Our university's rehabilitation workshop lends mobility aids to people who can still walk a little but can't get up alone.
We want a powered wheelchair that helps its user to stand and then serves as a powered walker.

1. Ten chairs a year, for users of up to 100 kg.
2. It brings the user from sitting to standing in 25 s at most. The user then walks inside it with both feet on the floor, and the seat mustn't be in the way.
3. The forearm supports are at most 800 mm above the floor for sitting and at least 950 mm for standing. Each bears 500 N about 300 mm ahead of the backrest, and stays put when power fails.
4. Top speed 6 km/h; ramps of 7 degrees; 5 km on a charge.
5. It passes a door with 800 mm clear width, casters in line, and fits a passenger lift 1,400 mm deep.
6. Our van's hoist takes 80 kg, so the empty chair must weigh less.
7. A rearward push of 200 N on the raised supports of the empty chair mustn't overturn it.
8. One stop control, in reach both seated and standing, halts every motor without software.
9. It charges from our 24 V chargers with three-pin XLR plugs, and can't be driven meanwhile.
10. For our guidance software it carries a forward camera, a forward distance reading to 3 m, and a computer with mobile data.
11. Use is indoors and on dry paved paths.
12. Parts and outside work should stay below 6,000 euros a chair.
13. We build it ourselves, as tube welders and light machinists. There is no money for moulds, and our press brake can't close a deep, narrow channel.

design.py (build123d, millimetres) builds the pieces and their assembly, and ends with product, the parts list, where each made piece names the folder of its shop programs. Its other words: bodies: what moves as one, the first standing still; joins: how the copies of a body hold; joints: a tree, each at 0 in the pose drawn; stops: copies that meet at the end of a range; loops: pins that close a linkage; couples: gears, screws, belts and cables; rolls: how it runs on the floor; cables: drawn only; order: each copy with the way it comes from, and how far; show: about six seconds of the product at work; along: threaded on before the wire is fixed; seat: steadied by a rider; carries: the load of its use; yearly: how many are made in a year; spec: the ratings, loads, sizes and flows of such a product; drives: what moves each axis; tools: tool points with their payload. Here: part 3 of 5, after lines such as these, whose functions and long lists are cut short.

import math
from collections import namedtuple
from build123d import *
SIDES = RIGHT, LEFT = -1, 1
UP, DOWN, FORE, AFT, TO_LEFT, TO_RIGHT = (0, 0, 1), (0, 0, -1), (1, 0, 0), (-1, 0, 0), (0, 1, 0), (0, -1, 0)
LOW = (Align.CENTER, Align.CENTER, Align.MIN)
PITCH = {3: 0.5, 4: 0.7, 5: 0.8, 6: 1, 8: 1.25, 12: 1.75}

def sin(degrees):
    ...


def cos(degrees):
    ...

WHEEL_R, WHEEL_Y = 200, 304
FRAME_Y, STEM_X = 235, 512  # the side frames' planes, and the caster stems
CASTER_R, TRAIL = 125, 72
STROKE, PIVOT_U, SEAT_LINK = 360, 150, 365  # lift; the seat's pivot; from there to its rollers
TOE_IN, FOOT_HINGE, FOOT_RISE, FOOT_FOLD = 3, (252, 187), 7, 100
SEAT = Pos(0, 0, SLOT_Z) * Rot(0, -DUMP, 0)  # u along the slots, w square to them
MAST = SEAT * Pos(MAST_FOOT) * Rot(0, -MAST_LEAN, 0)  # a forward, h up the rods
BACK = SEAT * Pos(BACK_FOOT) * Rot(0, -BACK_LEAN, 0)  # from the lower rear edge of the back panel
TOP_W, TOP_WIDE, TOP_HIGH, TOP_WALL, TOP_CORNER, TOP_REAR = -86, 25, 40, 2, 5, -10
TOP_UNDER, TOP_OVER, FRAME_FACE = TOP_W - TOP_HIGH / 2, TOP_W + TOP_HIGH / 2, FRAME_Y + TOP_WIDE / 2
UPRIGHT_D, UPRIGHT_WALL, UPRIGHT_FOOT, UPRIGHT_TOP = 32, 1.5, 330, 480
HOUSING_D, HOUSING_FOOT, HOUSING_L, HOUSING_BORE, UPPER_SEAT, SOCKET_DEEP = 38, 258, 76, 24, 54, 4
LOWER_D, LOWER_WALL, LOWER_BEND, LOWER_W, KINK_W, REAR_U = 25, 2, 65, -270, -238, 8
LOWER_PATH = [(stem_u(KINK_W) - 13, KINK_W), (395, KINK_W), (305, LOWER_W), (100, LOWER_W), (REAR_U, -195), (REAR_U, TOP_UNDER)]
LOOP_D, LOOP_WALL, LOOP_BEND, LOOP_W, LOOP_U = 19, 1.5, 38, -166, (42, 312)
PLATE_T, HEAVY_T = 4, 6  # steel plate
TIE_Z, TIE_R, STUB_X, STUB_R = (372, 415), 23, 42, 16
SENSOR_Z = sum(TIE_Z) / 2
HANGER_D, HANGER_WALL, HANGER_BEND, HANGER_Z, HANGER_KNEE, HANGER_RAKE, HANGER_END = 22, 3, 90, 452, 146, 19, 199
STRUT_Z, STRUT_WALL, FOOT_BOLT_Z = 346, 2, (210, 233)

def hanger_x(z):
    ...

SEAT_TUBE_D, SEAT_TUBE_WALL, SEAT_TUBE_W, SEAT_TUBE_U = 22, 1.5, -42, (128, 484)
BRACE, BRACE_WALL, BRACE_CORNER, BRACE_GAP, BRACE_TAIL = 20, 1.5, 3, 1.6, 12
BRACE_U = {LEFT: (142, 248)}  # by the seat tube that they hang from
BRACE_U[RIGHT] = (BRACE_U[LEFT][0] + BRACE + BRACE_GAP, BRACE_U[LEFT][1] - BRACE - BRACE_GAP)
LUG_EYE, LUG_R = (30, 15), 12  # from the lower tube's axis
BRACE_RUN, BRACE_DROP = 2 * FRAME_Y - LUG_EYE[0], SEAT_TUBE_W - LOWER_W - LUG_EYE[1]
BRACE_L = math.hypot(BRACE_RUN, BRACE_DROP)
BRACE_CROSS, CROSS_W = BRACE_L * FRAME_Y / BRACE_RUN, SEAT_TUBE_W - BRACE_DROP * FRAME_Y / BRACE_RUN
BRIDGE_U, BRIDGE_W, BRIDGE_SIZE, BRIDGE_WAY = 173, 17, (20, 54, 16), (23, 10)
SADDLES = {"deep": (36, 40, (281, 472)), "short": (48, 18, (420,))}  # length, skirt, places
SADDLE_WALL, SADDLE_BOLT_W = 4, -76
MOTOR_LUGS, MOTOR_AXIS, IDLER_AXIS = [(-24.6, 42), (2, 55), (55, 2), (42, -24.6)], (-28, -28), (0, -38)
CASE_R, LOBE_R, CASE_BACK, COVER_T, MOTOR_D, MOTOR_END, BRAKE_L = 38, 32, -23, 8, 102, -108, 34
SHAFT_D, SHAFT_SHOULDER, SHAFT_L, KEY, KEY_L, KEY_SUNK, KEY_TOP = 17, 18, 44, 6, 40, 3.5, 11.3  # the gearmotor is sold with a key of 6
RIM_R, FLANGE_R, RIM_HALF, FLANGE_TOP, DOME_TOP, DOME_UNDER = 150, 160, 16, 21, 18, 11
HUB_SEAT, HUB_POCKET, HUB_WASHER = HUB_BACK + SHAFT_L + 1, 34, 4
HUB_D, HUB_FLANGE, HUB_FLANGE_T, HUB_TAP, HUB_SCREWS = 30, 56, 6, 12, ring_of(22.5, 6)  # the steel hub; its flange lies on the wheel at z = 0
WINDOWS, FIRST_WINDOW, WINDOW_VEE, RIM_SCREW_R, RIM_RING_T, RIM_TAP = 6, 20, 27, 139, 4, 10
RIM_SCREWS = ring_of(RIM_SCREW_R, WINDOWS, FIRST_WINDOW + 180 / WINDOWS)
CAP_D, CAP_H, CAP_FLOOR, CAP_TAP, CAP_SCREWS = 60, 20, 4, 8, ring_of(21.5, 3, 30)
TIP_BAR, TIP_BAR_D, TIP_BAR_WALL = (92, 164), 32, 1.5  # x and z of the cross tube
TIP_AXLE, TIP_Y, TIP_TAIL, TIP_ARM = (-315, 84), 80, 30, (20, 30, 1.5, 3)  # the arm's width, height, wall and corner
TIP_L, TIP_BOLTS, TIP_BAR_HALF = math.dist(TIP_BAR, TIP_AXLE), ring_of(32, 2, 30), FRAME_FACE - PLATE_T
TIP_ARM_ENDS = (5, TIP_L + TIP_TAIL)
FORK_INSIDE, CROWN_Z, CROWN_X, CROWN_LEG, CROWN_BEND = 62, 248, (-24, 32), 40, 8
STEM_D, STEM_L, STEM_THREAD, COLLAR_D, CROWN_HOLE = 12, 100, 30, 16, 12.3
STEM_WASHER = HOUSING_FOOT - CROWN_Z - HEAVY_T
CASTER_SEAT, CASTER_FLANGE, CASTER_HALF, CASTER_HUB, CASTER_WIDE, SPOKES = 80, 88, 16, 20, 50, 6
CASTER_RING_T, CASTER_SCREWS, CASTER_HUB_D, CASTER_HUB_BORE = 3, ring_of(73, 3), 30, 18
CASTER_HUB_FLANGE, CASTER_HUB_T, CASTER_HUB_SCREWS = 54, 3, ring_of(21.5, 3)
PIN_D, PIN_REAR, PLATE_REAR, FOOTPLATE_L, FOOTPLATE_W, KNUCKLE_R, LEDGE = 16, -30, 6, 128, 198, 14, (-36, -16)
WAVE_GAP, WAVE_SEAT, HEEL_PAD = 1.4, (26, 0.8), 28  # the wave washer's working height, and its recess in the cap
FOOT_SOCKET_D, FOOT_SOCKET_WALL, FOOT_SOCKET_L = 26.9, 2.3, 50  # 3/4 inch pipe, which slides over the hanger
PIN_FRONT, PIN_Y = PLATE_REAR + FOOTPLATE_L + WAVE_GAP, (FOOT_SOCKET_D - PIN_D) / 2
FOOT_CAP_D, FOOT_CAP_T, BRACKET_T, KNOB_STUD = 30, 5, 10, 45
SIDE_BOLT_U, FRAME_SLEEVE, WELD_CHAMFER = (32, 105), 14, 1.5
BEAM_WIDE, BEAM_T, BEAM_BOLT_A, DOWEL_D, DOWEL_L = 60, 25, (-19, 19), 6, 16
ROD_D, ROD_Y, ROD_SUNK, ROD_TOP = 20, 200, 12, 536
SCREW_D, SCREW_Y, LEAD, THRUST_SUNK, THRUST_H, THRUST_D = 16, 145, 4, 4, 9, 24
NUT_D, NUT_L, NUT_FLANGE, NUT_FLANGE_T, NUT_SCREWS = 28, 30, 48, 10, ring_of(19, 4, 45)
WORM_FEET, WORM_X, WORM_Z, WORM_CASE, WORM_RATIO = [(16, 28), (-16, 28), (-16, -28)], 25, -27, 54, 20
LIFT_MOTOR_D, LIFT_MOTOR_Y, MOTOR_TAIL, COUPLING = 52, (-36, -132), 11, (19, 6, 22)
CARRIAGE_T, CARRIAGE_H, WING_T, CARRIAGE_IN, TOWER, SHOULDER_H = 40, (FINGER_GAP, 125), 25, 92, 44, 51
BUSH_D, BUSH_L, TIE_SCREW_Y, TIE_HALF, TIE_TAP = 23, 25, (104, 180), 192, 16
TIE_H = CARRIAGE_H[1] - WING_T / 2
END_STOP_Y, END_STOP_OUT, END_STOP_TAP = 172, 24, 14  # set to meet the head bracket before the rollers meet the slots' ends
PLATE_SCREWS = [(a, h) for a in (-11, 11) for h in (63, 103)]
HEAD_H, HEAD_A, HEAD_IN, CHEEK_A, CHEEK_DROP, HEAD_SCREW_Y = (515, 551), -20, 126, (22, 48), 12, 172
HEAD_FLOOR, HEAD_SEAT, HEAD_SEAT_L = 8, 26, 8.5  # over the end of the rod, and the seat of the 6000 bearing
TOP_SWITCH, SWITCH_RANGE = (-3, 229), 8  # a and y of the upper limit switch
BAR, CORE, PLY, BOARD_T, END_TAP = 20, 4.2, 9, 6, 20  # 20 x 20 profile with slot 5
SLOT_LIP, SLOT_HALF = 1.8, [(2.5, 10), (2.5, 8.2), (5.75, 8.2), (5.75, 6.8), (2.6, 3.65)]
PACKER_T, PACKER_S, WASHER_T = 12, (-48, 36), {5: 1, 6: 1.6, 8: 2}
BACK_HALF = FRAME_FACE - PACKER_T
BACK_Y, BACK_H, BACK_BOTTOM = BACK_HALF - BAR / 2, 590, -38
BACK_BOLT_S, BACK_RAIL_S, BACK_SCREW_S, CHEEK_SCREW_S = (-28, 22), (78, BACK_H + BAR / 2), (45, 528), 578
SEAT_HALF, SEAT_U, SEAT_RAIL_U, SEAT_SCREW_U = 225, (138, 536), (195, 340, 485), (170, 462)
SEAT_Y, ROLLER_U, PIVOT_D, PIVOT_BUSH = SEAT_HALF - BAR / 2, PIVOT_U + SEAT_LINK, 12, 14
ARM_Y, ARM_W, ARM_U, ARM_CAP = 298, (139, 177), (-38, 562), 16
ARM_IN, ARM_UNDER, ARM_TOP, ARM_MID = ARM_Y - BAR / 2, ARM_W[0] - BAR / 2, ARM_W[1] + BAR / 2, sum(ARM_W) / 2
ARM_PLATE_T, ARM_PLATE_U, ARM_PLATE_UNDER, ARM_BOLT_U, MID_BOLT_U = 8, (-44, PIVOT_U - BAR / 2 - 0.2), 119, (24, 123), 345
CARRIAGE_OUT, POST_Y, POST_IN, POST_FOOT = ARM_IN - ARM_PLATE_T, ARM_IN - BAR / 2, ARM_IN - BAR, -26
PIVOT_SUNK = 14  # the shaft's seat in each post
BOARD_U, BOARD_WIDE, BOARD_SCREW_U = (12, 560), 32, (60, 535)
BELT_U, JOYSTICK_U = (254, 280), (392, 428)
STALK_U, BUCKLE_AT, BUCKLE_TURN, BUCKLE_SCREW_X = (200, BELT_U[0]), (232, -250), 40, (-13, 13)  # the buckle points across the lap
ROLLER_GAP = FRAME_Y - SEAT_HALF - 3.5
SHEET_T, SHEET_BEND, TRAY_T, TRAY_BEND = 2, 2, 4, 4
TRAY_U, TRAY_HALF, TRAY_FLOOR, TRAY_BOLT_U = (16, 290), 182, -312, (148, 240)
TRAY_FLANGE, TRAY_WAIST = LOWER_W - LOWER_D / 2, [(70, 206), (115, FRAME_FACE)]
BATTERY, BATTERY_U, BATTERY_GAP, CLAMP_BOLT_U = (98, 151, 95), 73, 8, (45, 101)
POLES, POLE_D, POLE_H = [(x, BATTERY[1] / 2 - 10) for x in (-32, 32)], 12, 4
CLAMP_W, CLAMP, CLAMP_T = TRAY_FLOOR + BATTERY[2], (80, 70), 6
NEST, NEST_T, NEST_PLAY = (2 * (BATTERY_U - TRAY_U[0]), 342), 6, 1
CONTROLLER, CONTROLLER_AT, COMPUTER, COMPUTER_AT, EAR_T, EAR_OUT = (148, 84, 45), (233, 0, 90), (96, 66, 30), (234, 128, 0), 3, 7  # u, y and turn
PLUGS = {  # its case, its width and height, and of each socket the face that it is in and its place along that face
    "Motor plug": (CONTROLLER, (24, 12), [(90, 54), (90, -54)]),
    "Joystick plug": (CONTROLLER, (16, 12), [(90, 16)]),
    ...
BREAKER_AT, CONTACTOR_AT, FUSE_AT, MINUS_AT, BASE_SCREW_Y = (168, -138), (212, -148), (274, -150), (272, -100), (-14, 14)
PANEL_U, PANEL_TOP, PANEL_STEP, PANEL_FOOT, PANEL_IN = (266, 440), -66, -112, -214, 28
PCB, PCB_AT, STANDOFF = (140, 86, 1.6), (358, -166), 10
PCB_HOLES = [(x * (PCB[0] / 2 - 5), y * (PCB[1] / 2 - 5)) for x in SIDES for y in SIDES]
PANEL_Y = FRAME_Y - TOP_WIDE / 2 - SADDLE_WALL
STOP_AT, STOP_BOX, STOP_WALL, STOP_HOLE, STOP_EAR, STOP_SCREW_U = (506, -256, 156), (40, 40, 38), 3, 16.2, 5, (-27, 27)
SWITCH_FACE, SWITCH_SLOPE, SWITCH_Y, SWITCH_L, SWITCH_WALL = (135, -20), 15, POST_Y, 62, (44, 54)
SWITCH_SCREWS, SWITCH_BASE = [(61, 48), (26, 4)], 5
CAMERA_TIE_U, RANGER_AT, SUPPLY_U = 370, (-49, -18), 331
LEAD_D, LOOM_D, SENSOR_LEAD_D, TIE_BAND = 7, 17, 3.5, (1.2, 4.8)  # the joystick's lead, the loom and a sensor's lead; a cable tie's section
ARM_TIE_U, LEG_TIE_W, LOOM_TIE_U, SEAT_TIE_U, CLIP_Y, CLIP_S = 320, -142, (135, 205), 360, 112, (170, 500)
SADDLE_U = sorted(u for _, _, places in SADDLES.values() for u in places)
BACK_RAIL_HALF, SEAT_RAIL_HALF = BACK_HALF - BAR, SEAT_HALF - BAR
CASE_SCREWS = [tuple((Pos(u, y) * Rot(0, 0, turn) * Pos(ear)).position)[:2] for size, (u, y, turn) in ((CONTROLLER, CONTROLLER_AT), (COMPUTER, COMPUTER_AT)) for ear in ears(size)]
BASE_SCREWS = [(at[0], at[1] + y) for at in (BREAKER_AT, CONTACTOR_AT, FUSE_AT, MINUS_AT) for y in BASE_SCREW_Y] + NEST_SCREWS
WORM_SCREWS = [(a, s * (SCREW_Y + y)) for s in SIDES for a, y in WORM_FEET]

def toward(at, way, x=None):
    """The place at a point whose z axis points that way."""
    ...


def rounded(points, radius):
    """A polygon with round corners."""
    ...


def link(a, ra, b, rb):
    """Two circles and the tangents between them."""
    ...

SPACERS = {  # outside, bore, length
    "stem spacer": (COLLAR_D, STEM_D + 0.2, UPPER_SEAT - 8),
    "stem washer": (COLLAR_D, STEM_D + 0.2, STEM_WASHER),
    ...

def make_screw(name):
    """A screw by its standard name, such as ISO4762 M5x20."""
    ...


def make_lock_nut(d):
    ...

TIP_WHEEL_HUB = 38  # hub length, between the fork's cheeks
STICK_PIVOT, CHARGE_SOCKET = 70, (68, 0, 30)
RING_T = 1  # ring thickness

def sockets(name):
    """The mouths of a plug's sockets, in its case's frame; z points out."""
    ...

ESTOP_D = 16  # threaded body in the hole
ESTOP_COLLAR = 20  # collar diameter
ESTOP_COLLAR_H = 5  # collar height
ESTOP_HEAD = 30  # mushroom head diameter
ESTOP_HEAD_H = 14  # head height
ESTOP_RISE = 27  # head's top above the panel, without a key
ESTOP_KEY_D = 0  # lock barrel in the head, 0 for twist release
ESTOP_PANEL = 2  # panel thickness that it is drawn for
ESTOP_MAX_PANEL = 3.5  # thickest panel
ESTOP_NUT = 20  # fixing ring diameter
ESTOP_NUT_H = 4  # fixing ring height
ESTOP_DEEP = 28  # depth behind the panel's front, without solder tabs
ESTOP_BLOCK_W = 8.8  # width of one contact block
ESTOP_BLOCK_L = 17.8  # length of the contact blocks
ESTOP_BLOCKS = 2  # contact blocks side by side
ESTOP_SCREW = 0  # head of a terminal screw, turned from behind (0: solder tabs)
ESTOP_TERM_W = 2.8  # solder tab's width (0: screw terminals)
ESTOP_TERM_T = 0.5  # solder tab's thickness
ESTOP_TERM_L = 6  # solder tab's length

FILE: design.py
def make_estop_head():
    with BuildPart() as head:
        with Locations((0, 0, ESTOP_RISE - ESTOP_HEAD_H / 2)):
            Cylinder(ESTOP_HEAD / 2, ESTOP_HEAD_H)
        fillet(head.edges().group_by(Axis.Z)[-1], 0.5 * ESTOP_HEAD_H)
        fillet(head.edges().group_by(Axis.Z)[0], 1.5)
        with Locations((0, 0, ESTOP_COLLAR_H - 0.8)):
            Cylinder(0.41 * ESTOP_D, ESTOP_RISE - ESTOP_COLLAR_H - 2, align=(Align.CENTER, Align.CENTER, Align.MIN))
        if ESTOP_KEY_D:
            with Locations((0, 0, ESTOP_RISE - 1)):
                Cylinder(ESTOP_KEY_D / 2, 5, align=(Align.CENTER, Align.CENTER, Align.MIN))
            with Locations((0, 0, ESTOP_RISE + 4)):
                Box(2, 0.55 * ESTOP_KEY_D, 6, mode=Mode.SUBTRACT)  # keyway
        else:
            with BuildSketch(Plane.XY.offset(ESTOP_RISE)):  # arrows that show the way to turn
                for a in (0, 120, 240):
                    SlotArc(CenterArc((0, 0), 0.19 * ESTOP_HEAD, a, 60), 0.035 * ESTOP_HEAD)
                    with Locations(Location((0.19 * ESTOP_HEAD * math.cos(math.radians(a)), 0.19 * ESTOP_HEAD * math.sin(math.radians(a)), 0), (0, 0, a + 30))):
                        RegularPolygon(0.07 * ESTOP_HEAD, 3)
            extrude(amount=-0.7, mode=Mode.SUBTRACT)
    return head.part


def make_estop_nut():
    with BuildPart() as nut:
        with Locations((0, 0, -ESTOP_PANEL - ESTOP_NUT_H / 2)):
            Cylinder(ESTOP_NUT / 2, ESTOP_NUT_H)
            with PolarLocations(ESTOP_NUT / 2, 12):
                Cylinder(0.05 * ESTOP_NUT, ESTOP_NUT_H, mode=Mode.SUBTRACT)
            Cylinder(ESTOP_D / 2, ESTOP_NUT_H, mode=Mode.SUBTRACT)
    return nut.part


def make_estop_contacts():
    top = -ESTOP_MAX_PANEL - ESTOP_NUT_H - 2
    with BuildPart() as contacts:
        with Locations((0, 0, top - 3)):
            Box(ESTOP_COLLAR, ESTOP_COLLAR, 6)  # coupling on the body's end
        fillet(contacts.edges().filter_by(Axis.Z), 2)
        with Locations((0, 0, (top - 6 - ESTOP_DEEP) / 2)):
            with GridLocations(ESTOP_BLOCK_W, 0, ESTOP_BLOCKS, 1):
                Box(ESTOP_BLOCK_W - 0.3, ESTOP_BLOCK_L, ESTOP_DEEP + top - 6)
        if ESTOP_SCREW:
            with GridLocations(ESTOP_BLOCK_W, ESTOP_BLOCK_L, ESTOP_BLOCKS, 2):
                with Locations((0, 0, 8 - ESTOP_DEEP)):
                    Box(4.5, 12, 4.5, mode=Mode.SUBTRACT)  # the wire goes in at the block's end
            with GridLocations(ESTOP_BLOCK_W, ESTOP_BLOCK_L - 10, ESTOP_BLOCKS, 2):
                with Locations((0, 0, -ESTOP_DEEP)):
                    Cylinder(ESTOP_SCREW / 2 + 0.5, 6, mode=Mode.SUBTRACT)
                with Locations((0, 0, 2.2 - ESTOP_DEEP)):
                    Cylinder(ESTOP_SCREW / 2, 2.4)  # terminal screw, sunk
                with Locations((0, 0, 1 - ESTOP_DEEP)):
                    Box(ESTOP_SCREW, 1, 1.6, mode=Mode.SUBTRACT)
        else:
            with Locations((0, 0, -ESTOP_DEEP - ESTOP_TERM_L / 2)):
                with GridLocations(ESTOP_BLOCK_W, ESTOP_BLOCK_L - 1.6 * ESTOP_TERM_W, ESTOP_BLOCKS, 2):
                    Box(ESTOP_TERM_W, ESTOP_TERM_T, ESTOP_TERM_L)
    return contacts.part


def make_supply_plug():
    """An XT60 plug in its socket, in the control board's supply; z points away from the tube."""
    with BuildPart() as plug:
        Box(16, 34, 8, align=LOW)
        chamfer(plug.edges().filter_by(Axis.Y).group_by(Axis.X)[-1], 2)
        with Locations((0, 6, 8)):  # where the halves meet
            Box(16, 0.6, 1, mode=Mode.SUBTRACT)
    return plug.part


def band(inside):
    """A cable tie, drawn tight round an outline."""
    with BuildPart() as tie:
        with BuildSketch():
            add(inside)
            offset(amount=TIE_BAND[0])
            add(inside, mode=Mode.SUBTRACT)
        extrude(amount=TIE_BAND[1] / 2, both=True)
    return tie.part


def make_cable_tie():
    """Round the lower tube and the plug that lies against it."""
    r = LOWER_D / 2
    with BuildSketch() as inside:
        Circle(r)
        Rectangle(16, r + 8, align=(Align.CENTER, Align.MIN))
    return band(inside.sketch)


def make_tube_tie(tube, cable):
    """The cable lies toward x."""
    return band(link((0, 0), tube / 2, ((tube + cable) / 2, 0), cable / 2))


def make_arm_tie(cable=LEAD_D):
    half = [(-BAR / 2, BAR / 2), (BAR / 2, BAR / 2), (BAR / 2 + cable, cable / 3)]
    return band(rounded([(x, -y) for x, y in half] + half[::-1], 1.4))


def make_cable_clip():
    with BuildPart() as clip:
        Box(16, 24, 2, align=LOW)
        Box(10, 18, 8, align=LOW)
        with Locations((0, 0, 2)):
            Box(10, 14, 4, align=LOW, mode=Mode.SUBTRACT)
            Box(10, 2, 6, align=LOW, mode=Mode.SUBTRACT)
    return clip.part


# ---- Where the copies stand. A fastener's own z axis points the way that it comes from.
def both(place):
    """The places on the right, then those on the left."""
    return [at for found in map(place, SIDES) for at in (found if isinstance(found, list) else [found])]


def on_edge(x, y, z):
    """A plate whose outline lies in x and z."""
    return Pos(x, y, z) * Rot(90, 0, 0)


def outward(s, x, y, z):
    return toward((x, s * y, z), (0, s, 0), FORE)


def inward(s, x, y, z):
    return toward((x, s * y, z), (0, -s, 0), FORE)


def beneath(x, y, z):
    return toward((x, y, z), DOWN, FORE)


def stem(s):
    return Pos(STEM_X, s * FRAME_Y, 0)


def hanger(s):
    return stem(s) * Rot(0, 0, -s * TOE_IN)


def foot(s):
    return hanger(s) * Pos(FOOT_HINGE[0], s * PIN_Y, FOOT_HINGE[1]) * Rot(0, -FOOT_RISE, 0)


def caster(s):
    return stem(s) * outward(s, TRAIL, 0, CASTER_R)


def caster_faces(s):
    return [caster(s), caster(s) * Rot(0, 180, 0)]


def axle(s, y):
    return toward((0, s * y, WHEEL_R), (0, s, 0), FORE if s == RIGHT else UP)


def gearmotor(s):
    return axle(s, FRAME_FACE)


def wheel(s):
    return axle(s, WHEEL_Y)


def tip_arm(s):
    back = Vector(TIP_AXLE[0] - TIP_BAR[0], 0, TIP_AXLE[1] - TIP_BAR[1])
    return toward((TIP_BAR[0], s * TIP_Y, TIP_BAR[1]), back.cross(Vector(TO_LEFT)), back)


def tip_axle(s, out):
    """From the outer face of the arm."""
    return outward(s, TIP_AXLE[0], TIP_Y + TIP_ARM[0] / 2 + out, TIP_AXLE[1])


def screw_axis(s, h):
    return MAST * Pos(0, s * SCREW_Y, h)


def worm_case(s):
    return screw_axis(s, -BEAM_T) if s == LEFT else screw_axis(s, -BEAM_T) * beneath(0, 0, -WORM_CASE)


def worm_motor(s):
    return worm_case(s) * toward((WORM_X, LIFT_MOTOR_Y[0], WORM_Z), TO_RIGHT)


def braces(s):
    return [SEAT * toward((u, s * FRAME_Y, SEAT_TUBE_W), FORE, (0, -s * BRACE_RUN, -BRACE_DROP)) for u in BRACE_U[s]]


def lug_stack(s, k):
    """Where brace k of the far seat tube meets its lug: the lug's middle, and the outer and inner face of the two."""
    u, lean = BRACE_U[-s][k], SIDES[k]
    lug = u - s * lean * (BRACE + PLATE_T) / 2
    middle = u - s * lean * PLATE_T / 2
    return lug, middle + lean * (BRACE + PLATE_T) / 2, middle - lean * (BRACE + PLATE_T) / 2


def lug_eye(s, k, face):
    return SEAT * toward((lug_stack(s, k)[face], s * (FRAME_Y - LUG_EYE[0]), LOWER_W + LUG_EYE[1]), (SIDES[k] * (3 - 2 * face), 0, 0))


def crossing(k, along, way):
    return SEAT * toward((BRACE_U[LEFT][k] + SIDES[k] * along, 0, CROSS_W), (way * SIDES[k], 0, 0))


def bar_ends(s):
    return [SEAT * Pos(u, s * ARM_Y, ARM_MID) * Rot(0, 0, turn) for u, turn in zip(ARM_U, (180, 0))]


def battery(s):
    return SEAT * Pos(BATTERY_U, s * (BATTERY[1] + BATTERY_GAP) / 2, TRAY_FLOOR) * Rot(0, 0, 90 - 90 * s)


def poles(up):
    """Over the batteries' lids: right front, right rear, left rear, left front; x points inward."""
    return both(lambda s: [battery(s) * Pos(x, y, BATTERY[2] + up) * Rot(0, 0, -90) for x, y in POLES])


CASES = {size: SEAT * Pos(u, y, TRAY_FLOOR) * Rot(0, 0, turn) for size, (u, y, turn) in ((CONTROLLER, CONTROLLER_AT), (COMPUTER, COMPUTER_AT))}
LIMIT_LOW = SEAT * toward((SWITCH_FACE[0], -SWITCH_Y, SWITCH_FACE[1]), (-cos(SWITCH_SLOPE), 0, sin(SWITCH_SLOPE)), (sin(SWITCH_SLOPE), 0, cos(SWITCH_SLOPE)))
LIMIT_HIGH = MAST * Pos(*TOP_SWITCH, CARRIAGE_H[1] + STROKE + SWITCH_RANGE)
JOYSTICK = SEAT * Pos(sum(JOYSTICK_U) / 2, -ARM_Y, ARM_TOP + BOARD_T)
RETRACTOR = SEAT * Pos(sum(BELT_U) / 2, ARM_Y, ARM_UNDER)
CAMERA = bar_ends(LEFT)[1] * toward((ARM_CAP, 10, 0), FORE, TO_LEFT)  # its screw stands in the middle of the cap
STOP = SEAT * Pos(STOP_AT)
BUCKLE = SEAT * Pos(*BUCKLE_AT, ARM_UNDER) * Rot(0, 0, BUCKLE_TURN)
PANEL_WEB = SEAT * on_edge(PCB_AT[0], PANEL_IN - PANEL_Y, PCB_AT[1])
SENSOR = stem(LEFT) * Pos(0, 0, SENSOR_Z)
KINK = Vector(LOWER_PATH[1][0] - LOWER_PATH[2][0], 0, KINK_W - LOWER_W)
SUPPLY = SEAT * toward((SUPPLY_U, -FRAME_Y, LOWER_W + (SUPPLY_U - LOWER_PATH[2][0]) * KINK.Z / KINK.X), KINK, KINK.cross(Vector(TO_LEFT))) * Rot(0, 0, -35)  # y looks up and out
PLATE_FACE, UPSLOPE = FRAME_FACE + PLATE_T, Rot(0, -90, 0)
ARM_TIE = SEAT * toward((ARM_TIE_U, -ARM_Y, ARM_W[0]), AFT, TO_LEFT)
LEG_TIE = SEAT * toward((REAR_U, -FRAME_Y, LEG_TIE_W), UP, TO_RIGHT)
CAMERA_ARM_TIE = SEAT * toward((CAMERA_TIE_U, ARM_Y, ARM_W[0]), AFT, TO_RIGHT)
CAMERA_LEG_TIE = SEAT * toward((REAR_U, FRAME_Y, LEG_TIE_W), UP, TO_LEFT)
LOOM_TIES = [SEAT * toward((u, -FRAME_Y, LOOP_W), AFT, TO_LEFT) for u in LOOM_TIE_U]
SEAT_TIE = SEAT * toward((SEAT_TIE_U, FRAME_Y, SEAT_TUBE_W), FORE, (0, -cos(30), -sin(30)))
TIP_WHEEL_PARTS = "Anti-tip wheel", "Anti-tip tread", "Anti-tip bush"

AT = {
    # side frames
    "Top tube": both(lambda s: SEAT * Pos(0, s * FRAME_Y, TOP_W)),
    "Frame sleeve": both(lambda s: [SEAT * outward(s, u, FRAME_FACE - TOP_WIDE, TOP_W) for u in SIDE_BOLT_U]),
    "Front upright": both(lambda s: stem(s) * Pos(0, 0, UPRIGHT_FOOT) * Rot(0, 0, 90 - 90 * s)),
    "Caster housing": both(lambda s: stem(s) * Pos(0, 0, HOUSING_FOOT)),
    "Lower tube": both(lambda s: SEAT * Pos(0, s * FRAME_Y, 0)),
    "Loop tube": both(lambda s: SEAT * Pos(0, s * FRAME_Y, 0)),
    "Hanger": both(hanger),
    "Hanger strut": both(lambda s: hanger(s) * Pos(0, 0, STRUT_Z)),
    "Tie plate": both(lambda s: [hanger(s) * Pos(0, 0, z) for z in TIE_Z]),
    "Socket tube": both(lambda s: hanger(s) * Pos(STUB_X, 0, TIE_Z[0] + PLATE_T / 2) * UPSLOPE),
    "Motor plate": both(lambda s: on_edge(0, s * (FRAME_FACE + HEAVY_T / 2), WHEEL_R)),
    "Brace lug": both(lambda s: [SEAT * toward((lug_stack(s, k)[0], s * FRAME_Y, LOWER_W), (-s, 0, 0), (0, -s, 0)) for k in (0, 1)]),
    "Upright plug": both(lambda s: stem(s) * Pos(0, 0, UPRIGHT_TOP)),
    "Top tube plug": both(lambda s: SEAT * toward((TOP_REAR, s * FRAME_Y, TOP_W), AFT, TO_LEFT)),
    "Deep saddle": both(lambda s: [SEAT * Pos(u, s * FRAME_Y, TOP_OVER) * Rot(0, 0, 90 - 90 * s) for u in SADDLES["deep"][2]]),
    "Short saddle": both(lambda s: [SEAT * Pos(u, s * FRAME_Y, TOP_OVER) for u in SADDLES["short"][2]]),
    "Saddle bolt": both(lambda s: [SEAT * outward(s, u, FRAME_FACE + SADDLE_WALL, SADDLE_BOLT_W) for u in SADDLE_U]),
    "Saddle nut": both(lambda s: [SEAT * inward(s, u, PANEL_Y - SHEET_T * (s == RIGHT and u < PANEL_U[1]), SADDLE_BOLT_W) for u in SADDLE_U]),
    # seat tubes and braces
    "Seat tube": both(lambda s: SEAT * Pos(0, s * FRAME_Y, SEAT_TUBE_W)),
    "Seat tube plug": both(lambda s: [SEAT * toward((u, s * FRAME_Y, SEAT_TUBE_W), way) for u, way in zip(SEAT_TUBE_U, (AFT, FORE))]),
    "Cross brace": both(braces),
    "Brace sleeve": both(lambda s: [brace * Pos(x, 0, -BRACE / 2) for brace in braces(s) for x in (BRACE_CROSS, BRACE_L)]),
    "Slotted rail": both(lambda s: SEAT * on_edge(0, s * FRAME_Y, 0)),
    "Rail bridge": both(lambda s: SEAT * outward(s, BRIDGE_U, FRAME_Y + HEAVY_T / 2, 0)),
    "Bridge screw": both(lambda s: [SEAT * outward(s, BRIDGE_U, FRAME_Y + HEAVY_T / 2 + BRIDGE_SIZE[2] - 5, w * BRIDGE_W) for w in SIDES]),
    "Lug bolt": both(lambda s: [lug_eye(s, k, 1) for k in (0, 1)]),
    "Lug nut": both(lambda s: [lug_eye(s, k, 2) for k in (0, 1)]),
    "Crossing bolt": [crossing(k, BRACE / 2, 1) for k in (0, 1)],
    "Crossing washer": [crossing(k, -BRACE / 2, -1) for k in (0, 1)],
    "Crossing nut": [crossing(k, -1.5 * BRACE - BRACE_GAP, -1) for k in (0, 1)],
    # drives
    **{name: both(gearmotor) for name in ("Drive gearbox", "Drive gearbox cover", "Output shaft")},
    **{name: both(lambda s: gearmotor(s) * Pos(MOTOR_AXIS)) for name in ("Drive motor", "Drive armature", "Drive brake")},
    "Idler gear": both(lambda s: gearmotor(s) * Pos(IDLER_AXIS)),
    "Output bearing": both(lambda s: gearmotor(s) * Pos(0, 0, COVER_T - 4)),
    "Motor bolt": both(lambda s: [gearmotor(s) * Pos(x, y, HEAVY_T) for x, y in MOTOR_LUGS]),
    "Motor nut": both(lambda s: [gearmotor(s) * beneath(x, y, CASE_BACK) for x, y in MOTOR_LUGS]),
    "Wheel key": both(lambda s: gearmotor(s) * toward((SHAFT_D / 2 - KEY_SUNK, 0, SHAFT_SHOULDER + SHAFT_L / 2), FORE, UP)),
    "Drive wheel": both(wheel),
    "Drive hub": both(wheel),
    "Drive hub screw": both(lambda s: [wheel(s) * beneath(x, y, -HUB_FLANGE_T) for x, y in HUB_SCREWS]),
    "Drive tyre": both(wheel),
    "Rim ring": both(lambda s: wheel(s) * Pos(0, 0, -RIM_HALF - RIM_RING_T / 2)),
    "Rim screw": both(lambda s: [wheel(s) * beneath(x, y, -RIM_HALF - RIM_RING_T) for x, y in RIM_SCREWS]),
    "Wheel washer": both(lambda s: wheel(s) * Pos(0, 0, HUB_SEAT)),
    "Wheel screw": both(lambda s: wheel(s) * Pos(0, 0, HUB_SEAT + HUB_WASHER)),
    "Hub cap": both(lambda s: wheel(s) * Pos(0, 0, DOME_TOP)),
    "Hub cap screw": both(lambda s: [wheel(s) * Pos(x, y, DOME_TOP + CAP_FLOOR) for x, y in CAP_SCREWS]),
    # anti-tip frame
    "Anti-tip bar": [Pos(TIP_BAR[0], 0, TIP_BAR[1]) * Rot(0, 0, 90)],
    "Anti-tip flange": both(lambda s: on_edge(TIP_BAR[0], s * (TIP_BAR_HALF + PLATE_T / 2), TIP_BAR[1])),
    "Anti-tip bolt": both(lambda s: [outward(s, TIP_BAR[0] + x, FRAME_FACE + HEAVY_T, TIP_BAR[1] + z) for x, z in TIP_BOLTS]),
    "Anti-tip nut": both(lambda s: [inward(s, TIP_BAR[0] + x, TIP_BAR_HALF, TIP_BAR[1] + z) for x, z in TIP_BOLTS]),
    "Anti-tip arm": both(tip_arm),
    "Anti-tip plug": both(lambda s: tip_arm(s) * toward((TIP_ARM_ENDS[1], 0, 0), FORE, TO_LEFT)),
    "Anti-tip sleeve": both(lambda s: tip_axle(s, -TIP_ARM[0])),
    "Anti-tip washer": both(lambda s: [tip_axle(s, out) for out in (0, WASHER_T[8] + SPACERS["anti-tip spindle"][2])]),
    "Anti-tip spindle": both(lambda s: tip_axle(s, WASHER_T[8])),
    **{name: both(lambda s: tip_axle(s, WASHER_T[8] + (SPACERS["anti-tip spindle"][2] - TIP_WHEEL_HUB) / 2)) for name in TIP_WHEEL_PARTS},
    "Anti-tip axle": both(lambda s: tip_axle(s, 2 * WASHER_T[8] + SPACERS["anti-tip spindle"][2])),
    "Anti-tip axle nut": both(lambda s: tip_axle(s, 0) * beneath(0, 0, -TIP_ARM[0])),
    # casters
    "Fork crown": both(lambda s: stem(s) * Pos(0, 0, CROWN_Z)),
    "Fork leg": both(lambda s: [stem(s) * on_edge(0, y * (FORK_INSIDE + PLATE_T) / 2, 0) for y in SIDES]),
    "Caster stem": both(lambda s: stem(s) * beneath(0, 0, CROWN_Z)),
    "Dust ring": both(lambda s: stem(s) * Pos(0, 0, CROWN_Z + HEAVY_T)),
    **{name: both(lambda s: [stem(s) * beneath(0, 0, HOUSING_FOOT + 8), stem(s) * Pos(0, 0, HOUSING_FOOT + UPPER_SEAT)]) for name in ("Stem bearing inner", "Stem bearing outer")},
    "Stem spacer": both(lambda s: stem(s) * Pos(0, 0, HOUSING_FOOT + 8)),
    "Stem washer": both(lambda s: [stem(s) * Pos(0, 0, z) for z in (CROWN_Z + HEAVY_T, HOUSING_FOOT + UPPER_SEAT + 8)]),
    "Stem nut": both(lambda s: stem(s) * Pos(0, 0, HOUSING_FOOT + UPPER_SEAT + 8 + STEM_WASHER)),
    "Caster wheel": both(caster),
    "Caster hub": both(caster),
    "Caster hub screw": both(lambda s: [caster(s) * beneath(x, y, -CASTER_HUB) for x, y in CASTER_HUB_SCREWS]),
    "Caster tyre": both(caster),
    "Caster ring": both(lambda s: [face * Pos(0, 0, CASTER_HALF + CASTER_RING_T / 2) for face in caster_faces(s)]),
    "Caster ring screw": both(lambda s: [face * Pos(x, y, CASTER_HALF + CASTER_RING_T) for face in caster_faces(s) for x, y in CASTER_SCREWS]),
    **{name: both(lambda s: [face * Pos(0, 0, CASTER_HUB - 7) for face in caster_faces(s)]) for name in ("Caster bearing inner", "Caster bearing outer")},
    "Hub spacer": both(lambda s: caster(s) * Pos(0, 0, 7 - CASTER_HUB)),
    "Axle spacer": both(lambda s: [face * Pos(0, 0, CASTER_HUB) for face in caster_faces(s)]),
    "Axle bolt": both(lambda s: caster(s) * Pos(0, 0, FORK_INSIDE / 2 + PLATE_T)),
    "Axle nut": both(lambda s: caster(s) * beneath(0, 0, -FORK_INSIDE / 2 - PLATE_T)),
    # footrests
    "Foot bracket": both(lambda s: foot(s) * on_edge(0, s * (PIN_D + BRACKET_T) / 2, 0)),
    "Foot socket": both(lambda s: hanger(s) * Pos(hanger_x(HANGER_END), 0, HANGER_END) * Rot(0, -90 - HANGER_RAKE, 0)),
    "Foot pin": both(lambda s: foot(s) * toward((PIN_REAR, 0, 0), FORE)),
    "Footplate": both(lambda s: foot(s) * Pos(PLATE_REAR + FOOTPLATE_L / 2, 0, 0) * Rot(0, 0, 90 + 90 * s)),
    "Wave washer": both(lambda s: foot(s) * toward((PIN_FRONT - WAVE_GAP, 0, 0), FORE)),
    "Foot cap": both(lambda s: foot(s) * toward((PIN_FRONT - WAVE_SEAT[1], 0, 0), FORE)),
    "Foot cap screw": both(lambda s: foot(s) * toward((PIN_FRONT - WAVE_SEAT[1] + FOOT_CAP_T, 0, 0), FORE)),
    "Foot bolt": both(lambda s: hanger(s) * outward(s, hanger_x(FOOT_BOLT_Z[0]), FOOT_SOCKET_D / 2 + BRACKET_T, FOOT_BOLT_Z[0])),
    "Foot knob": both(lambda s: hanger(s) * outward(s, hanger_x(FOOT_BOLT_Z[1]), FOOT_SOCKET_D / 2 + BRACKET_T, FOOT_BOLT_Z[1])),
    "Foot nut": both(lambda s: [hanger(s) * inward(s, hanger_x(z), -FOOT_SOCKET_D / 2, z) for z in FOOT_BOLT_Z]),
    # mast
    "Side plate": both(lambda s: SEAT * on_edge(0, s * (FRAME_FACE + PLATE_T / 2), 0)),
    "Side bolt": both(lambda s: [SEAT * outward(s, u, PLATE_FACE, TOP_W) for u in SIDE_BOLT_U]),
    "Side nut": both(lambda s: [SEAT * inward(s, u, FRAME_FACE - TOP_WIDE, TOP_W) for u in SIDE_BOLT_U]),
    "Foot beam": [MAST],
    "Beam screw": both(lambda s: [MAST * outward(s, a, PLATE_FACE, -BEAM_T / 2) for a in BEAM_BOLT_A]),
    "Beam dowel": both(lambda s: MAST * outward(s, 0, PLATE_FACE - DOWEL_L, -BEAM_T / 2)),
    "Guide rod": both(lambda s: MAST * Pos(0, s * ROD_Y, -ROD_SUNK)),
    "Rod foot screw": both(lambda s: MAST * beneath(0, s * ROD_Y, -BEAM_T)),
    "Stop collar": both(lambda s: MAST * Pos(0, s * ROD_Y, 0)),
    "Rod sleeve": both(lambda s: MAST * Pos(0, s * ROD_Y, ROD_TOP)),
    "Rod head screw": both(lambda s: MAST * Pos(0, s * ROD_Y, ROD_TOP + HEAD_FLOOR)),
    **{name: both(worm_case) for name in ("Worm gearbox", "Worm gearbox cover", "Worm wheel")},
    "Worm wheel bearing": both(lambda s: [screw_axis(s, -BEAM_T + z) for z in (-16, -45)]),
    "Lift motor": both(worm_motor),
    "Lift armature": both(worm_motor),
    "Motor coupling": [MAST * toward((WORM_X, 0, WORM_Z - BEAM_T), TO_LEFT, UP)],
    "Worm gearbox screw": [MAST * beneath(a, y, -BEAM_T - WORM_CASE) for a, y in WORM_SCREWS],
    "Thrust bearing seat": both(lambda s: screw_axis(s, -THRUST_SUNK)),
    "Thrust bearing balls": both(lambda s: screw_axis(s, THRUST_H / 2 - THRUST_SUNK)),
    "Thrust bearing washer": both(lambda s: screw_axis(s, THRUST_H - THRUST_SUNK) * Rot(180, 0, 0)),
    "Lead screw": both(lambda s: screw_axis(s, 0)),
    "Lead nut": both(lambda s: screw_axis(s, CARRIAGE_H[1] - WING_T)),
    "Lead nut screw": both(lambda s: [screw_axis(s, CARRIAGE_H[1]) * Pos(a, y, 0) for a, y in NUT_SCREWS]),
    **{name: both(lambda s: MAST * beneath(0, s * SCREW_Y, HEAD_H[0] + 8)) for name in ("Head bearing inner", "Head bearing outer")},
    "Carriage": both(lambda s: MAST * Rot(0, 0, 90 - 90 * s)),

    "Guide bush": both(lambda s: [MAST * beneath(0, s * ROD_Y, CARRIAGE_H[0] + BUSH_L), MAST * Pos(0, s * ROD_Y, CARRIAGE_H[1] - BUSH_L)]),
    "End stop screw": both(lambda s: MAST * Pos(0, s * END_STOP_Y, CARRIAGE_H[1] + END_STOP_OUT)),
    "End stop nut": both(lambda s: MAST * Pos(0, s * END_STOP_Y, CARRIAGE_H[1])),
    "Cross tie": [MAST * toward((-(CARRIAGE_T + BAR) / 2, 0, TIE_H), AFT, TO_LEFT)],
    "Cross tie screw": both(lambda s: [MAST * toward((-CARRIAGE_T / 2 - BAR, s * y, TIE_H), AFT) for y in TIE_SCREW_Y]),
    "Right head bracket": [MAST],
    "Left head bracket": [MAST],
    "Head rail screw": both(lambda s: BACK * outward(s, -BAR / 2, FRAME_FACE - 1, BACK_RAIL_S[1])),
    "Head cheek screw": both(lambda s: BACK * outward(s, -BAR / 2, FRAME_FACE - 1, CHEEK_SCREW_S)),
    "Head cheek nut": both(lambda s: BACK * toward((-BAR / 2, s * (BACK_HALF - SLOT_LIP), CHEEK_SCREW_S), (0, s, 0), DOWN)),
    "Head rear screw": both(lambda s: BACK * toward((-BAR - 15, s * HEAD_SCREW_Y, BACK_RAIL_S[1]), AFT)),
    "Head rear nut": both(lambda s: BACK * toward((SLOT_LIP - BAR, s * HEAD_SCREW_Y, BACK_RAIL_S[1]), AFT, (0, s, 0))),
    # back
    "Back upright": both(lambda s: BACK * Pos(-BAR / 2, s * BACK_Y, 0) * UPSLOPE),
    "Back rail": [BACK * Pos(-BAR / 2, 0, s) * Rot(0, 0, 90) for s in BACK_RAIL_S],
    "Back rail screw": both(lambda s: BACK * outward(s, -BAR / 2, BACK_HALF, BACK_RAIL_S[0])),
    "Back packer": both(lambda s: BACK * toward((-BAR / 2, s * (BACK_HALF + (PACKER_T - BAR) / 2), 0), (0, -s, 0), UP)),
    "Back bolt": both(lambda s: [BACK * outward(s, -BAR / 2, PLATE_FACE, at) for at in BACK_BOLT_S]),
    "Back nut": both(lambda s: [BACK * inward(s, -BAR / 2, BACK_RAIL_HALF, at) for at in BACK_BOLT_S]),
    "Back panel": [BACK * toward((0, 0, 0), FORE, UP)],
    "Back panel screw": both(lambda s: [BACK * toward((PLY, s * BACK_Y, at), FORE) for at in BACK_SCREW_S]),
    "Back panel nut": both(lambda s: [BACK * toward((-SLOT_LIP, s * BACK_Y, at), FORE, way) for at, way in zip(BACK_SCREW_S, (DOWN, UP))]),
    # seat
    "Seat bar": both(lambda s: SEAT * Pos(0, s * SEAT_Y, 0)),
    "Seat rail": [SEAT * Pos(u, 0, 0) * Rot(0, 0, 90) for u in SEAT_RAIL_U],
    "Seat rail screw": both(lambda s: [SEAT * outward(s, u, SEAT_HALF, 0) for u in SEAT_RAIL_U]),
    "Seat panel": [SEAT * Pos(0, 0, BAR / 2)],
    "Seat panel screw": both(lambda s: [SEAT * Pos(u, s * SEAT_Y, BAR / 2 + PLY) for u in SEAT_SCREW_U]),
    "Pivot bush": both(lambda s: SEAT * outward(s, PIVOT_U, SEAT_HALF, 0)),
    "Pivot shaft": [SEAT * outward(LEFT, PIVOT_U, -POST_IN - PIVOT_SUNK, 0)],
    "Pivot sleeve": both(lambda s: SEAT * outward(s, PIVOT_U, POST_IN - SPACERS["pivot sleeve"][2], 0)),
    "Pivot screw": both(lambda s: SEAT * outward(s, PIVOT_U, ARM_IN, 0)),
    "Roller spacer": both(lambda s: SEAT * outward(s, ROLLER_U, SEAT_HALF, 0)),
    **{name: both(lambda s: SEAT * outward(s, ROLLER_U, SEAT_HALF + ROLLER_GAP, 0)) for name in ("Roller inner", "Roller outer")},
    "Roller screw": both(lambda s: SEAT * outward(s, ROLLER_U, SEAT_HALF + ROLLER_GAP + 7, 0)),
    # arms
    "Right arm plate": [SEAT * on_edge(0, ARM_PLATE_T / 2 - ARM_IN, 0)],
    "Left arm plate": [SEAT * on_edge(0, ARM_IN - ARM_PLATE_T / 2, 0)],
    "Arm plate screw": both(lambda s: [MAST * outward(s, a, ARM_IN, h) for a, h in PLATE_SCREWS]),
    "Arm bar": both(lambda s: [SEAT * Pos(0, s * ARM_Y, w) for w in ARM_W]),
    "Arm bolt": both(lambda s: [SEAT * outward(s, u, ARM_IN + BAR, w) for u in ARM_BOLT_U for w in ARM_W]),
    "Arm nut": both(lambda s: [SEAT * inward(s, u, CARRIAGE_OUT, w) for u in ARM_BOLT_U for w in ARM_W]),
    "Post": both(lambda s: SEAT * toward((PIVOT_U, s * POST_Y, 0), (0, -s, 0), UP)),
    "Post bolt": both(lambda s: [SEAT * outward(s, PIVOT_U, ARM_IN + BAR, w) for w in ARM_W]),
    "Post nut": both(lambda s: [SEAT * inward(s, PIVOT_U, POST_IN, w) for w in ARM_W]),
    "Arm spacer": both(lambda s: SEAT * Pos(MID_BOLT_U, s * ARM_Y, ARM_UNDER + BAR)),
    "Mid bolt": both(lambda s: SEAT * Pos(MID_BOLT_U, s * ARM_Y, ARM_TOP + BOARD_T)),
    "Mid nut": both(lambda s: SEAT * beneath(MID_BOLT_U, s * ARM_Y, ARM_UNDER)),
    "Right arm board": [SEAT * Pos(0, -ARM_Y, ARM_TOP)],
    "Left arm board": [SEAT * Pos(0, ARM_Y, ARM_TOP)],
    "Arm board screw": both(lambda s: [SEAT * Pos(u, s * ARM_Y, ARM_TOP + BOARD_T) for u in BOARD_SCREW_U]),
    "Arm board nut": both(lambda s: [SEAT * toward((u, s * ARM_Y, ARM_TOP - SLOT_LIP), UP, way) for u, way in zip(BOARD_SCREW_U, (AFT, FORE))]),
    "Right hand cap": [bar_ends(RIGHT)[1], bar_ends(LEFT)[0]],
    "Left hand cap": [bar_ends(RIGHT)[0], bar_ends(LEFT)[1]],
    "Arm cap screw": both(lambda s: [end * toward((ARM_CAP - 8, 0, w - ARM_MID), FORE) for end in bar_ends(s) for w in ARM_W]),
    "Joystick case": [JOYSTICK],
    "Joystick stick": [JOYSTICK * Pos(0, 0, STICK_PIVOT)],
    "Joystick screw": [SEAT * beneath(u, -ARM_Y, ARM_TOP - BAR) for u in JOYSTICK_U],
    **{name: [RETRACTOR] for name in ("Belt retractor", "Belt tongue", "Belt tag")},
    "Belt screw": [SEAT * Pos(u, ARM_Y, ARM_UNDER + BAR) for u in BELT_U],
    "Buckle stalk": [SEAT * Pos(0, 0, ARM_UNDER - PLATE_T / 2)],
    "Stalk bolt": [SEAT * Pos(u, -ARM_Y, ARM_UNDER + BAR) for u in STALK_U],
    "Stalk nut": [SEAT * beneath(u, -ARM_Y, ARM_UNDER - PLATE_T) for u in STALK_U],
    "Belt buckle": [BUCKLE],
    "Buckle screw": [BUCKLE * beneath(x, 0, -PLATE_T) for x in BUCKLE_SCREW_X],
    **{name: [STOP] for name in ("Stop box", "Stop body", "Stop button", "Stop contacts")},
    "Stop nut": [STOP * Pos(0, 0, ESTOP_PANEL - STOP_WALL)],
    "Stop box screw": [SEAT * inward(RIGHT, STOP_AT[0] + u, ARM_IN - STOP_EAR, ARM_W[0]) for u in STOP_SCREW_U],
    "Stop box nut": [SEAT * inward(RIGHT, STOP_AT[0] + u, ARM_IN + SLOT_LIP, ARM_W[0]) for u in STOP_SCREW_U],
    # electrics
    "Battery tray": [SEAT],
    "Tray bolt": both(lambda s: [SEAT * beneath(u, s * FRAME_Y, TRAY_FLANGE - TRAY_T) for u in TRAY_BOLT_U]),
    "Tray nut": both(lambda s: [SEAT * Pos(u, s * FRAME_Y, TRAY_FLANGE + LOWER_D) for u in TRAY_BOLT_U]),
    "Battery nest": [SEAT * Pos(0, 0, TRAY_FLOOR + NEST_T / 2)],
    "Battery": both(battery),
    "Cable lug": poles(POLE_H),
    "Lug sleeve": poles(POLE_H),
    "Pole screw": poles(POLE_H + RING_T),
    "Pole boot": poles(0),
    "Battery clamp": [SEAT * Pos(0, 0, CLAMP_W + CLAMP_T / 2)],
    "Clamp bolt": [SEAT * beneath(u, 0, TRAY_FLOOR - TRAY_T) for u in CLAMP_BOLT_U],
    "Clamp nut": [SEAT * Pos(u, 0, CLAMP_W + CLAMP_T) for u in CLAMP_BOLT_U],
    "Drive controller": [CASES[CONTROLLER]],
    "Vision computer": [CASES[COMPUTER]],
    **{name: [CASES[size] * mouth for mouth in sockets(name)] for name, (size, _, _) in PLUGS.items()},
    "Case screw": [SEAT * Pos(u, y, TRAY_FLOOR + EAR_T) for u, y in CASE_SCREWS],
    "Circuit breaker": [SEAT * Pos(*BREAKER_AT, TRAY_FLOOR)],
    "Main contactor": [SEAT * Pos(*CONTACTOR_AT, TRAY_FLOOR)],
    "Fuse block": [SEAT * Pos(*FUSE_AT, TRAY_FLOOR)],
    "Minus bar": [SEAT * Pos(*MINUS_AT, TRAY_FLOOR)],
    "Base screw": [SEAT * beneath(u, y, TRAY_FLOOR - TRAY_T) for u, y in BASE_SCREWS],
    "Board panel": [SEAT * Pos(0, -PANEL_Y, 0)],
    "Standoff": [PANEL_WEB * Pos(x, y, 0) for x, y in PCB_HOLES],
    "Standoff screw": [PANEL_WEB * beneath(x, y, -SHEET_T) for x, y in PCB_HOLES],
    "Control board": [PANEL_WEB * Pos(0, 0, STANDOFF)],
    "Board screw": [PANEL_WEB * Pos(x, y, STANDOFF + PCB[2]) for x, y in PCB_HOLES],
    "Switch bracket": [SEAT * on_edge(0, -PLATE_FACE, 0)],
    "Switch bracket bolt": [SEAT * outward(RIGHT, u, PLATE_FACE + SWITCH_BASE, w) for u, w in SWITCH_SCREWS],
    "Switch bracket nut": [SEAT * inward(RIGHT, u, FRAME_FACE, w) for u, w in SWITCH_SCREWS],
    "Limit switch": [LIMIT_LOW, LIMIT_HIGH],
    "Limit switch nut": [LIMIT_LOW * beneath(0, 0, SWITCH_WALL[0]), LIMIT_LOW * Pos(0, 0, SWITCH_WALL[1]), MAST * beneath(*TOP_SWITCH, HEAD_H[0]), MAST * Pos(*TOP_SWITCH, HEAD_H[0] + 8)],
    "Sensor bracket": [SENSOR],
    "Sensor bracket screw": [SENSOR * toward((0, -TIE_R - 5, 0), TO_RIGHT)],
    "Range sensor": [SENSOR * toward((28, *RANGER_AT), FORE)],
    "Camera": [CAMERA],
    "Camera screw": [CAMERA * Pos(-10, 0, 7)],
    "Supply plug": [SUPPLY * toward((0, LOWER_D / 2, 0), TO_LEFT, AFT)],
    "Cable tie": [SUPPLY],
    "Arm tie": [ARM_TIE],
    "Leg tie": [LEG_TIE],
    "Camera arm tie": [CAMERA_ARM_TIE],
    "Camera leg tie": [CAMERA_LEG_TIE],
    "Loom tie": LOOM_TIES,
    "Seat tube tie": [SEAT_TIE],
    "Cable clip": [BACK * toward((0, CLIP_Y, s), AFT, UP) for s in CLIP_S],
}

# Large washers bridge the profile's slots, and spread the load on nylon: their size, and the heads and nuts that stand on them.
WASHERS = {
    "Slot washer": (5, ["Arm bolt", "Post bolt", "Back nut", "Back rail screw", "Cross tie screw", "Belt screw", "Stalk bolt", "Joystick screw"]),
    "Pivot washer": (6, ["Pivot screw", "Mid nut"]),
    "Rod washer": (8, ["Rod head screw"]),
}
UNDER = {}  # the washer under each of these copies
for washer, (size, uses) in WASHERS.items():
    AT[washer] = []
    for use in uses:
        for k, place in enumerate(AT[use]):
            AT[washer].append(place)
            AT[use][k] = place * Pos(0, 0, WASHER_T[size])
            UNDER[f"{use}-{k + 1}"] = f"{washer}-{len(AT[washer])}"

SCREWS = {  # those in tapped holes are set with medium thread locker
    "ISO7380 M3x6": ["Standoff screw", "Board screw"],
    "ISO4762 M3x10": ["Hub cap screw"],
    "ISO7380 M4x8": ["Case screw"],
    "ISO7380 M4x10": ["Base screw"],
    "ISO4762 M4x16": ["Bridge screw"],
    "ISO7380 M5x8": ["Pole screw"],
    "ISO7380 M5x10": ["Stop box screw"],
    "ISO7380 M5x12": ["Rim screw", "Buckle screw"],
    "ISO7380 M5x14": ["Back panel screw"],
    "ISO7380 M5x16": ["Head cheek screw", "Switch bracket bolt"],
    "ISO4762 M5x16": ["Drive hub screw"],
    "ISO4762 M5x20": ["Head rear screw", "Arm cap screw"],
    "ISO4017 M5x30": ["Belt screw"],  # a spanner reaches these between the arm's bars
    "ISO4017 M5x35": ["Joystick screw", "Stalk bolt"],
    "ISO4762 M5x35": ["Cross tie screw", "Lead nut screw"],
    "ISO7380 M5x35": ["Back rail screw", "Seat rail screw"],
    "ISO7380 M5x40": ["Arm bolt"],
    "ISO7380 M5x45": ["Saddle bolt", "Head rail screw", "Back bolt"],
    "ISO7380 M5x50": ["Post bolt"],
    "ISO4762 M5x70": ["Worm gearbox screw"],
    "ISO10642 M5x16": ["Arm board screw"],
    "ISO10642 M5x20": ["Seat panel screw"],
    "ISO7380 M6x16": ["Foot cap screw"],
    "ISO4017 M6x35": ["End stop screw"],
    "ISO4762 M6x40": ["Motor bolt", "Tray bolt"],
    "ISO7380 M6x20": ["Pivot screw"],
    "ISO7380 M6x45": ["Foot bolt"],
    "ISO4762 M6x75": ["Mid bolt"],
    "ISO4762 M6x120": ["Clamp bolt"],
    "ISO7380 M8x20": ["Beam screw", "Wheel screw"],
    "ISO7380 M8x25": ["Rod head screw", "Anti-tip bolt"],
    "ISO10642 M8x25": ["Arm plate screw"],
    "ISO4762 M8x30": ["Rod foot screw", "Roller screw"],
    "ISO4762 M8x35": ["Lug bolt"],
    "ISO7380 M8x40": ["Side bolt"],
    "ISO4762 M8x55": ["Crossing bolt"],
    "ISO7380 M8x80": ["Axle bolt", "Anti-tip axle"],
    "TAPPING 3.5x13": ["Caster ring screw"],
    "TAPPING 4.8x19": ["Sensor bracket screw", "Caster hub screw", "Camera screw"],
}
SCREW_OF = {use: name for name, uses in SCREWS.items() for use in uses}
NUTS = {
    5: ["Saddle nut", "Back nut", "Arm nut", "Post nut", "Stalk nut", "Switch bracket nut"],
    6: ["Motor nut", "Foot nut", "Mid nut", "Tray nut", "Clamp nut"],
    8: ["Lug nut", "Crossing nut", "Axle nut", "Side nut", "Anti-tip nut", "Anti-tip axle nut"],
    12: ["Stem nut"],
}
NUT_OF = {use: d for d, uses in NUTS.items() for use in uses}
SLOT_NUTS = ["Head cheek nut", "Head rear nut", "Back panel nut", "Arm board nut", "Stop box nut"]
BEARING_OF = {"Stem bearing": "6001", "Caster bearing": "608", "Roller": "608", "Head bearing": "6000"}


def copies(name, piece):
    return [at * piece for at in AT[name]]


def screws(name):
    return copies(name, make_screw(SCREW_OF[name]))


def nuts(name):
    return copies(name, make_lock_nut(NUT_OF[name]))


# ---- The product
SILVER, BLACK, WHITE, ALUMINIUM, ZINC = "#b9bcc8 paint", "#1e1f26 paint", "#eceef4 paint", "aluminium", "zinc steel"
BLACK_PRINT, WHITE_PRINT = "#202128 plastic", "#eceef4 plastic"
PALE_WOOD = "#e0dbc6 paint"  # pale plywood whose grain shows through a thin wash
STEEL, BRIGHT_STEEL, ALLOY, EXTRUSION = "mild steel S235", "free-cutting steel 11SMnPb30", "aluminium 6061-T6", "aluminium 6063-T6"
MADE = [  # material, finish, pieces
    (STEEL, SILVER, ["Top tube", "Frame sleeve", "Caster housing", "Lower tube", "Loop tube", "Tie plate", "Motor plate", "Brace lug"]),
    ("structural steel S355", SILVER, ["Front upright", "Hanger", "Hanger strut", "Socket tube"]),
    ("structural steel S355", BLACK, ["Foot bracket", "Foot socket", "Foot pin", "Anti-tip bar", "Anti-tip flange", "Anti-tip arm"]),
    (STEEL, BLACK, ["Seat tube", "Cross brace", "Slotted rail", "Fork crown", "Fork leg", "Side plate", "Board panel"]),
    ("aluminium 5052-H32", BLACK, ["Battery tray"]),
    (ALLOY, BLACK, ["Battery nest", "Battery clamp", "Buckle stalk"]),
    (ALLOY, "black anodised aluminium", ["Caster hub", "Stop collar"]),
    (BRIGHT_STEEL, ZINC, ["Stem spacer", "Stem washer", "Hub spacer", "Axle spacer", "Roller spacer", "Brace sleeve", "Wheel washer", "Rod sleeve", "Drive hub", "Anti-tip sleeve", "Anti-tip spindle"]),
    (BRIGHT_STEEL, "blackened steel", ["Foot cap"]),
    ("hardened shaft steel", "#77757e steel", ["Guide rod", "Pivot shaft"]),
    ("aluminium A356", SILVER, ["Drive wheel"]),
    (ALLOY, ALUMINIUM, ["Rim ring", "Caster ring", "Foot beam", "Back packer", "Seat bar", "Post", "Arm spacer", "Pivot sleeve"]),
    (ALLOY, WHITE, ["Carriage", "Right arm plate", "Left arm plate"]),
    (EXTRUSION, ALUMINIUM, ["Back upright", "Back rail", "Seat rail", "Cross tie", "Arm bar"]),
    ("plywood", PALE_WOOD, ["Back panel", "Seat panel", "Right arm board", "Left arm board"]),
    ("PA12", BLACK_PRINT, ["Deep saddle", "Short saddle", "Caster wheel", "Right hand cap", "Left hand cap", "Sensor bracket", "Stop box"]),
    ("PA12", "#3d3e4c plastic", ["Footplate"]),
    ("PA12", WHITE_PRINT, ["Right head bracket", "Left head bracket", "Rail bridge", "Switch bracket"]),
    ("PA12", "#9c1f30 plastic", ["Hub cap", "Dust ring"]),
]


def thread(d, start, end, male=False, pitch=None):
    return {"male": male, "d": d, "pitch": pitch or PITCH[d], "from": start, "to": end}


def bought(name, material, finish, grams, *threads):
    return {"bought": name, "material": material, "finish": finish, "grams": grams, "threads": list(threads)}


GEARMOTOR = "wheelchair motor 24 V 250 W 2900 rpm with spur gearbox 36:1, spring brake and Hall encoder"
WORM_MOTOR = "motor 24 V 150 W short duty 6000 rpm with worm gearbox 20:1, 3 N m, hollow output, rear shaft and Hall encoder"
LEAD_SET = "lead screw Tr16 x 4 with machined ends and bronze flange nut"
THRUST, BELT, STICK = "thrust ball bearing 51100, 10 x 24 x 9", "retractable lap belt with tongue", "wheelchair joystick 24 V with latching power key, horn and speed keys, hold-to-run lift keys and XLR charging socket with inhibit pin"
STOP_UNIT, TIP_WHEEL = "emergency stop button 16 mm, 30 mm head, twist release, 2 NC", "solid wheel 75 x 32, bore 12, plain bearing, rubber, 50 kg"
RING_TERMINAL = "crimp ring terminal M5, yellow, 4-6 mm2"
CASE_UNITS = {CONTROLLER: "dual wheelchair motor controller 24 V 2 x 40 A with brake outputs and keyed plugs", COMPUTER: "single-board computer with mobile modem in a finned case, 5 V 2 A, with keyed plugs"}
BASE_TAPS = [thread(4, (0, y, 0), (0, y, 10)) for y in BASE_SCREW_Y]
BOUGHT = {
    **{use: {"bought": name} for use, name in SCREW_OF.items()},
    **{use: {"bought": SCREW_OF[use], "finish": "blackened steel"} for use in ("Back panel screw", "Seat panel screw", "Mid bolt", "Post bolt", "Pivot screw", "Belt screw", "Arm cap screw", "Caster ring screw", "Foot cap screw", "Foot bolt", "Saddle bolt", "Side bolt", "Caster hub screw")},
    **{use: {"bought": f"ISO7040 M{d}"} for use, d in NUT_OF.items()},
    **{use: {"bought": f"ISO7040 M{NUT_OF[use]}", "finish": "blackened steel"} for use in ("Arm nut", "Post nut", "Mid nut")},
    **{use: bought("T-slot nut for profile, slot 5, M5, steel", "mild steel", ZINC, 2.2, thread(5, (0, 0, 0.8), (0, 0, -3.7))) for use in SLOT_NUTS},
    **{f"{use} {ring}": {"bought": f"BEARING {size}"} for use, size in BEARING_OF.items() for ring in ("inner", "outer")},
    "Crossing washer": {"bought": "ISO7089 M8"},
    "Limit switch nut": {"bought": "ISO4035 M12x1"},
    "End stop nut": {"bought": "ISO4032 M6"},
    "Wave washer": bought("wave spring washer for bearing 6000, 25.6 x 21.4 x 0.3, 40 N", "spring steel", "bright steel", 0.365) | {"flexible": True},
    "Caster stem": bought("hexagon bolt ISO4014 M12 x 100, class 10.9", "alloy steel 42CrMo4", "blackened steel", 102, thread(STEM_D, (0, 0, STEM_THREAD - STEM_L), (0, 0, -STEM_L), True)),
    "Slot washer": bought("large washer ISO7093 M5 x 15", "mild steel", ZINC, 1.2),
    **{use: bought("large washer ISO7093 M8 x 24", "mild steel", ZINC, 6) for use in ("Rod washer", "Anti-tip washer")},
    "Beam dowel": {"bought": f"ISO2338 {DOWEL_D}x{DOWEL_L}"},
    "Pivot washer": bought("large washer ISO7093 M6 x 18", "mild steel", "blackened steel", 2.8),
    "Wheel key": bought("parallel key DIN6885 A 6 x 6 x 40, steel C45", "steel C45", "bright steel", 11),
    "Guide bush": bought("wrapped composite bush 20 x 23 x 25", "mild steel strip with sintered bronze and PTFE lining", "tin-plated steel", 19),
    "Pivot bush": bought("flanged composite bush 12 x 14 x 12, flange 20", "mild steel strip with sintered bronze and PTFE lining", "tin-plated steel", 4.9),
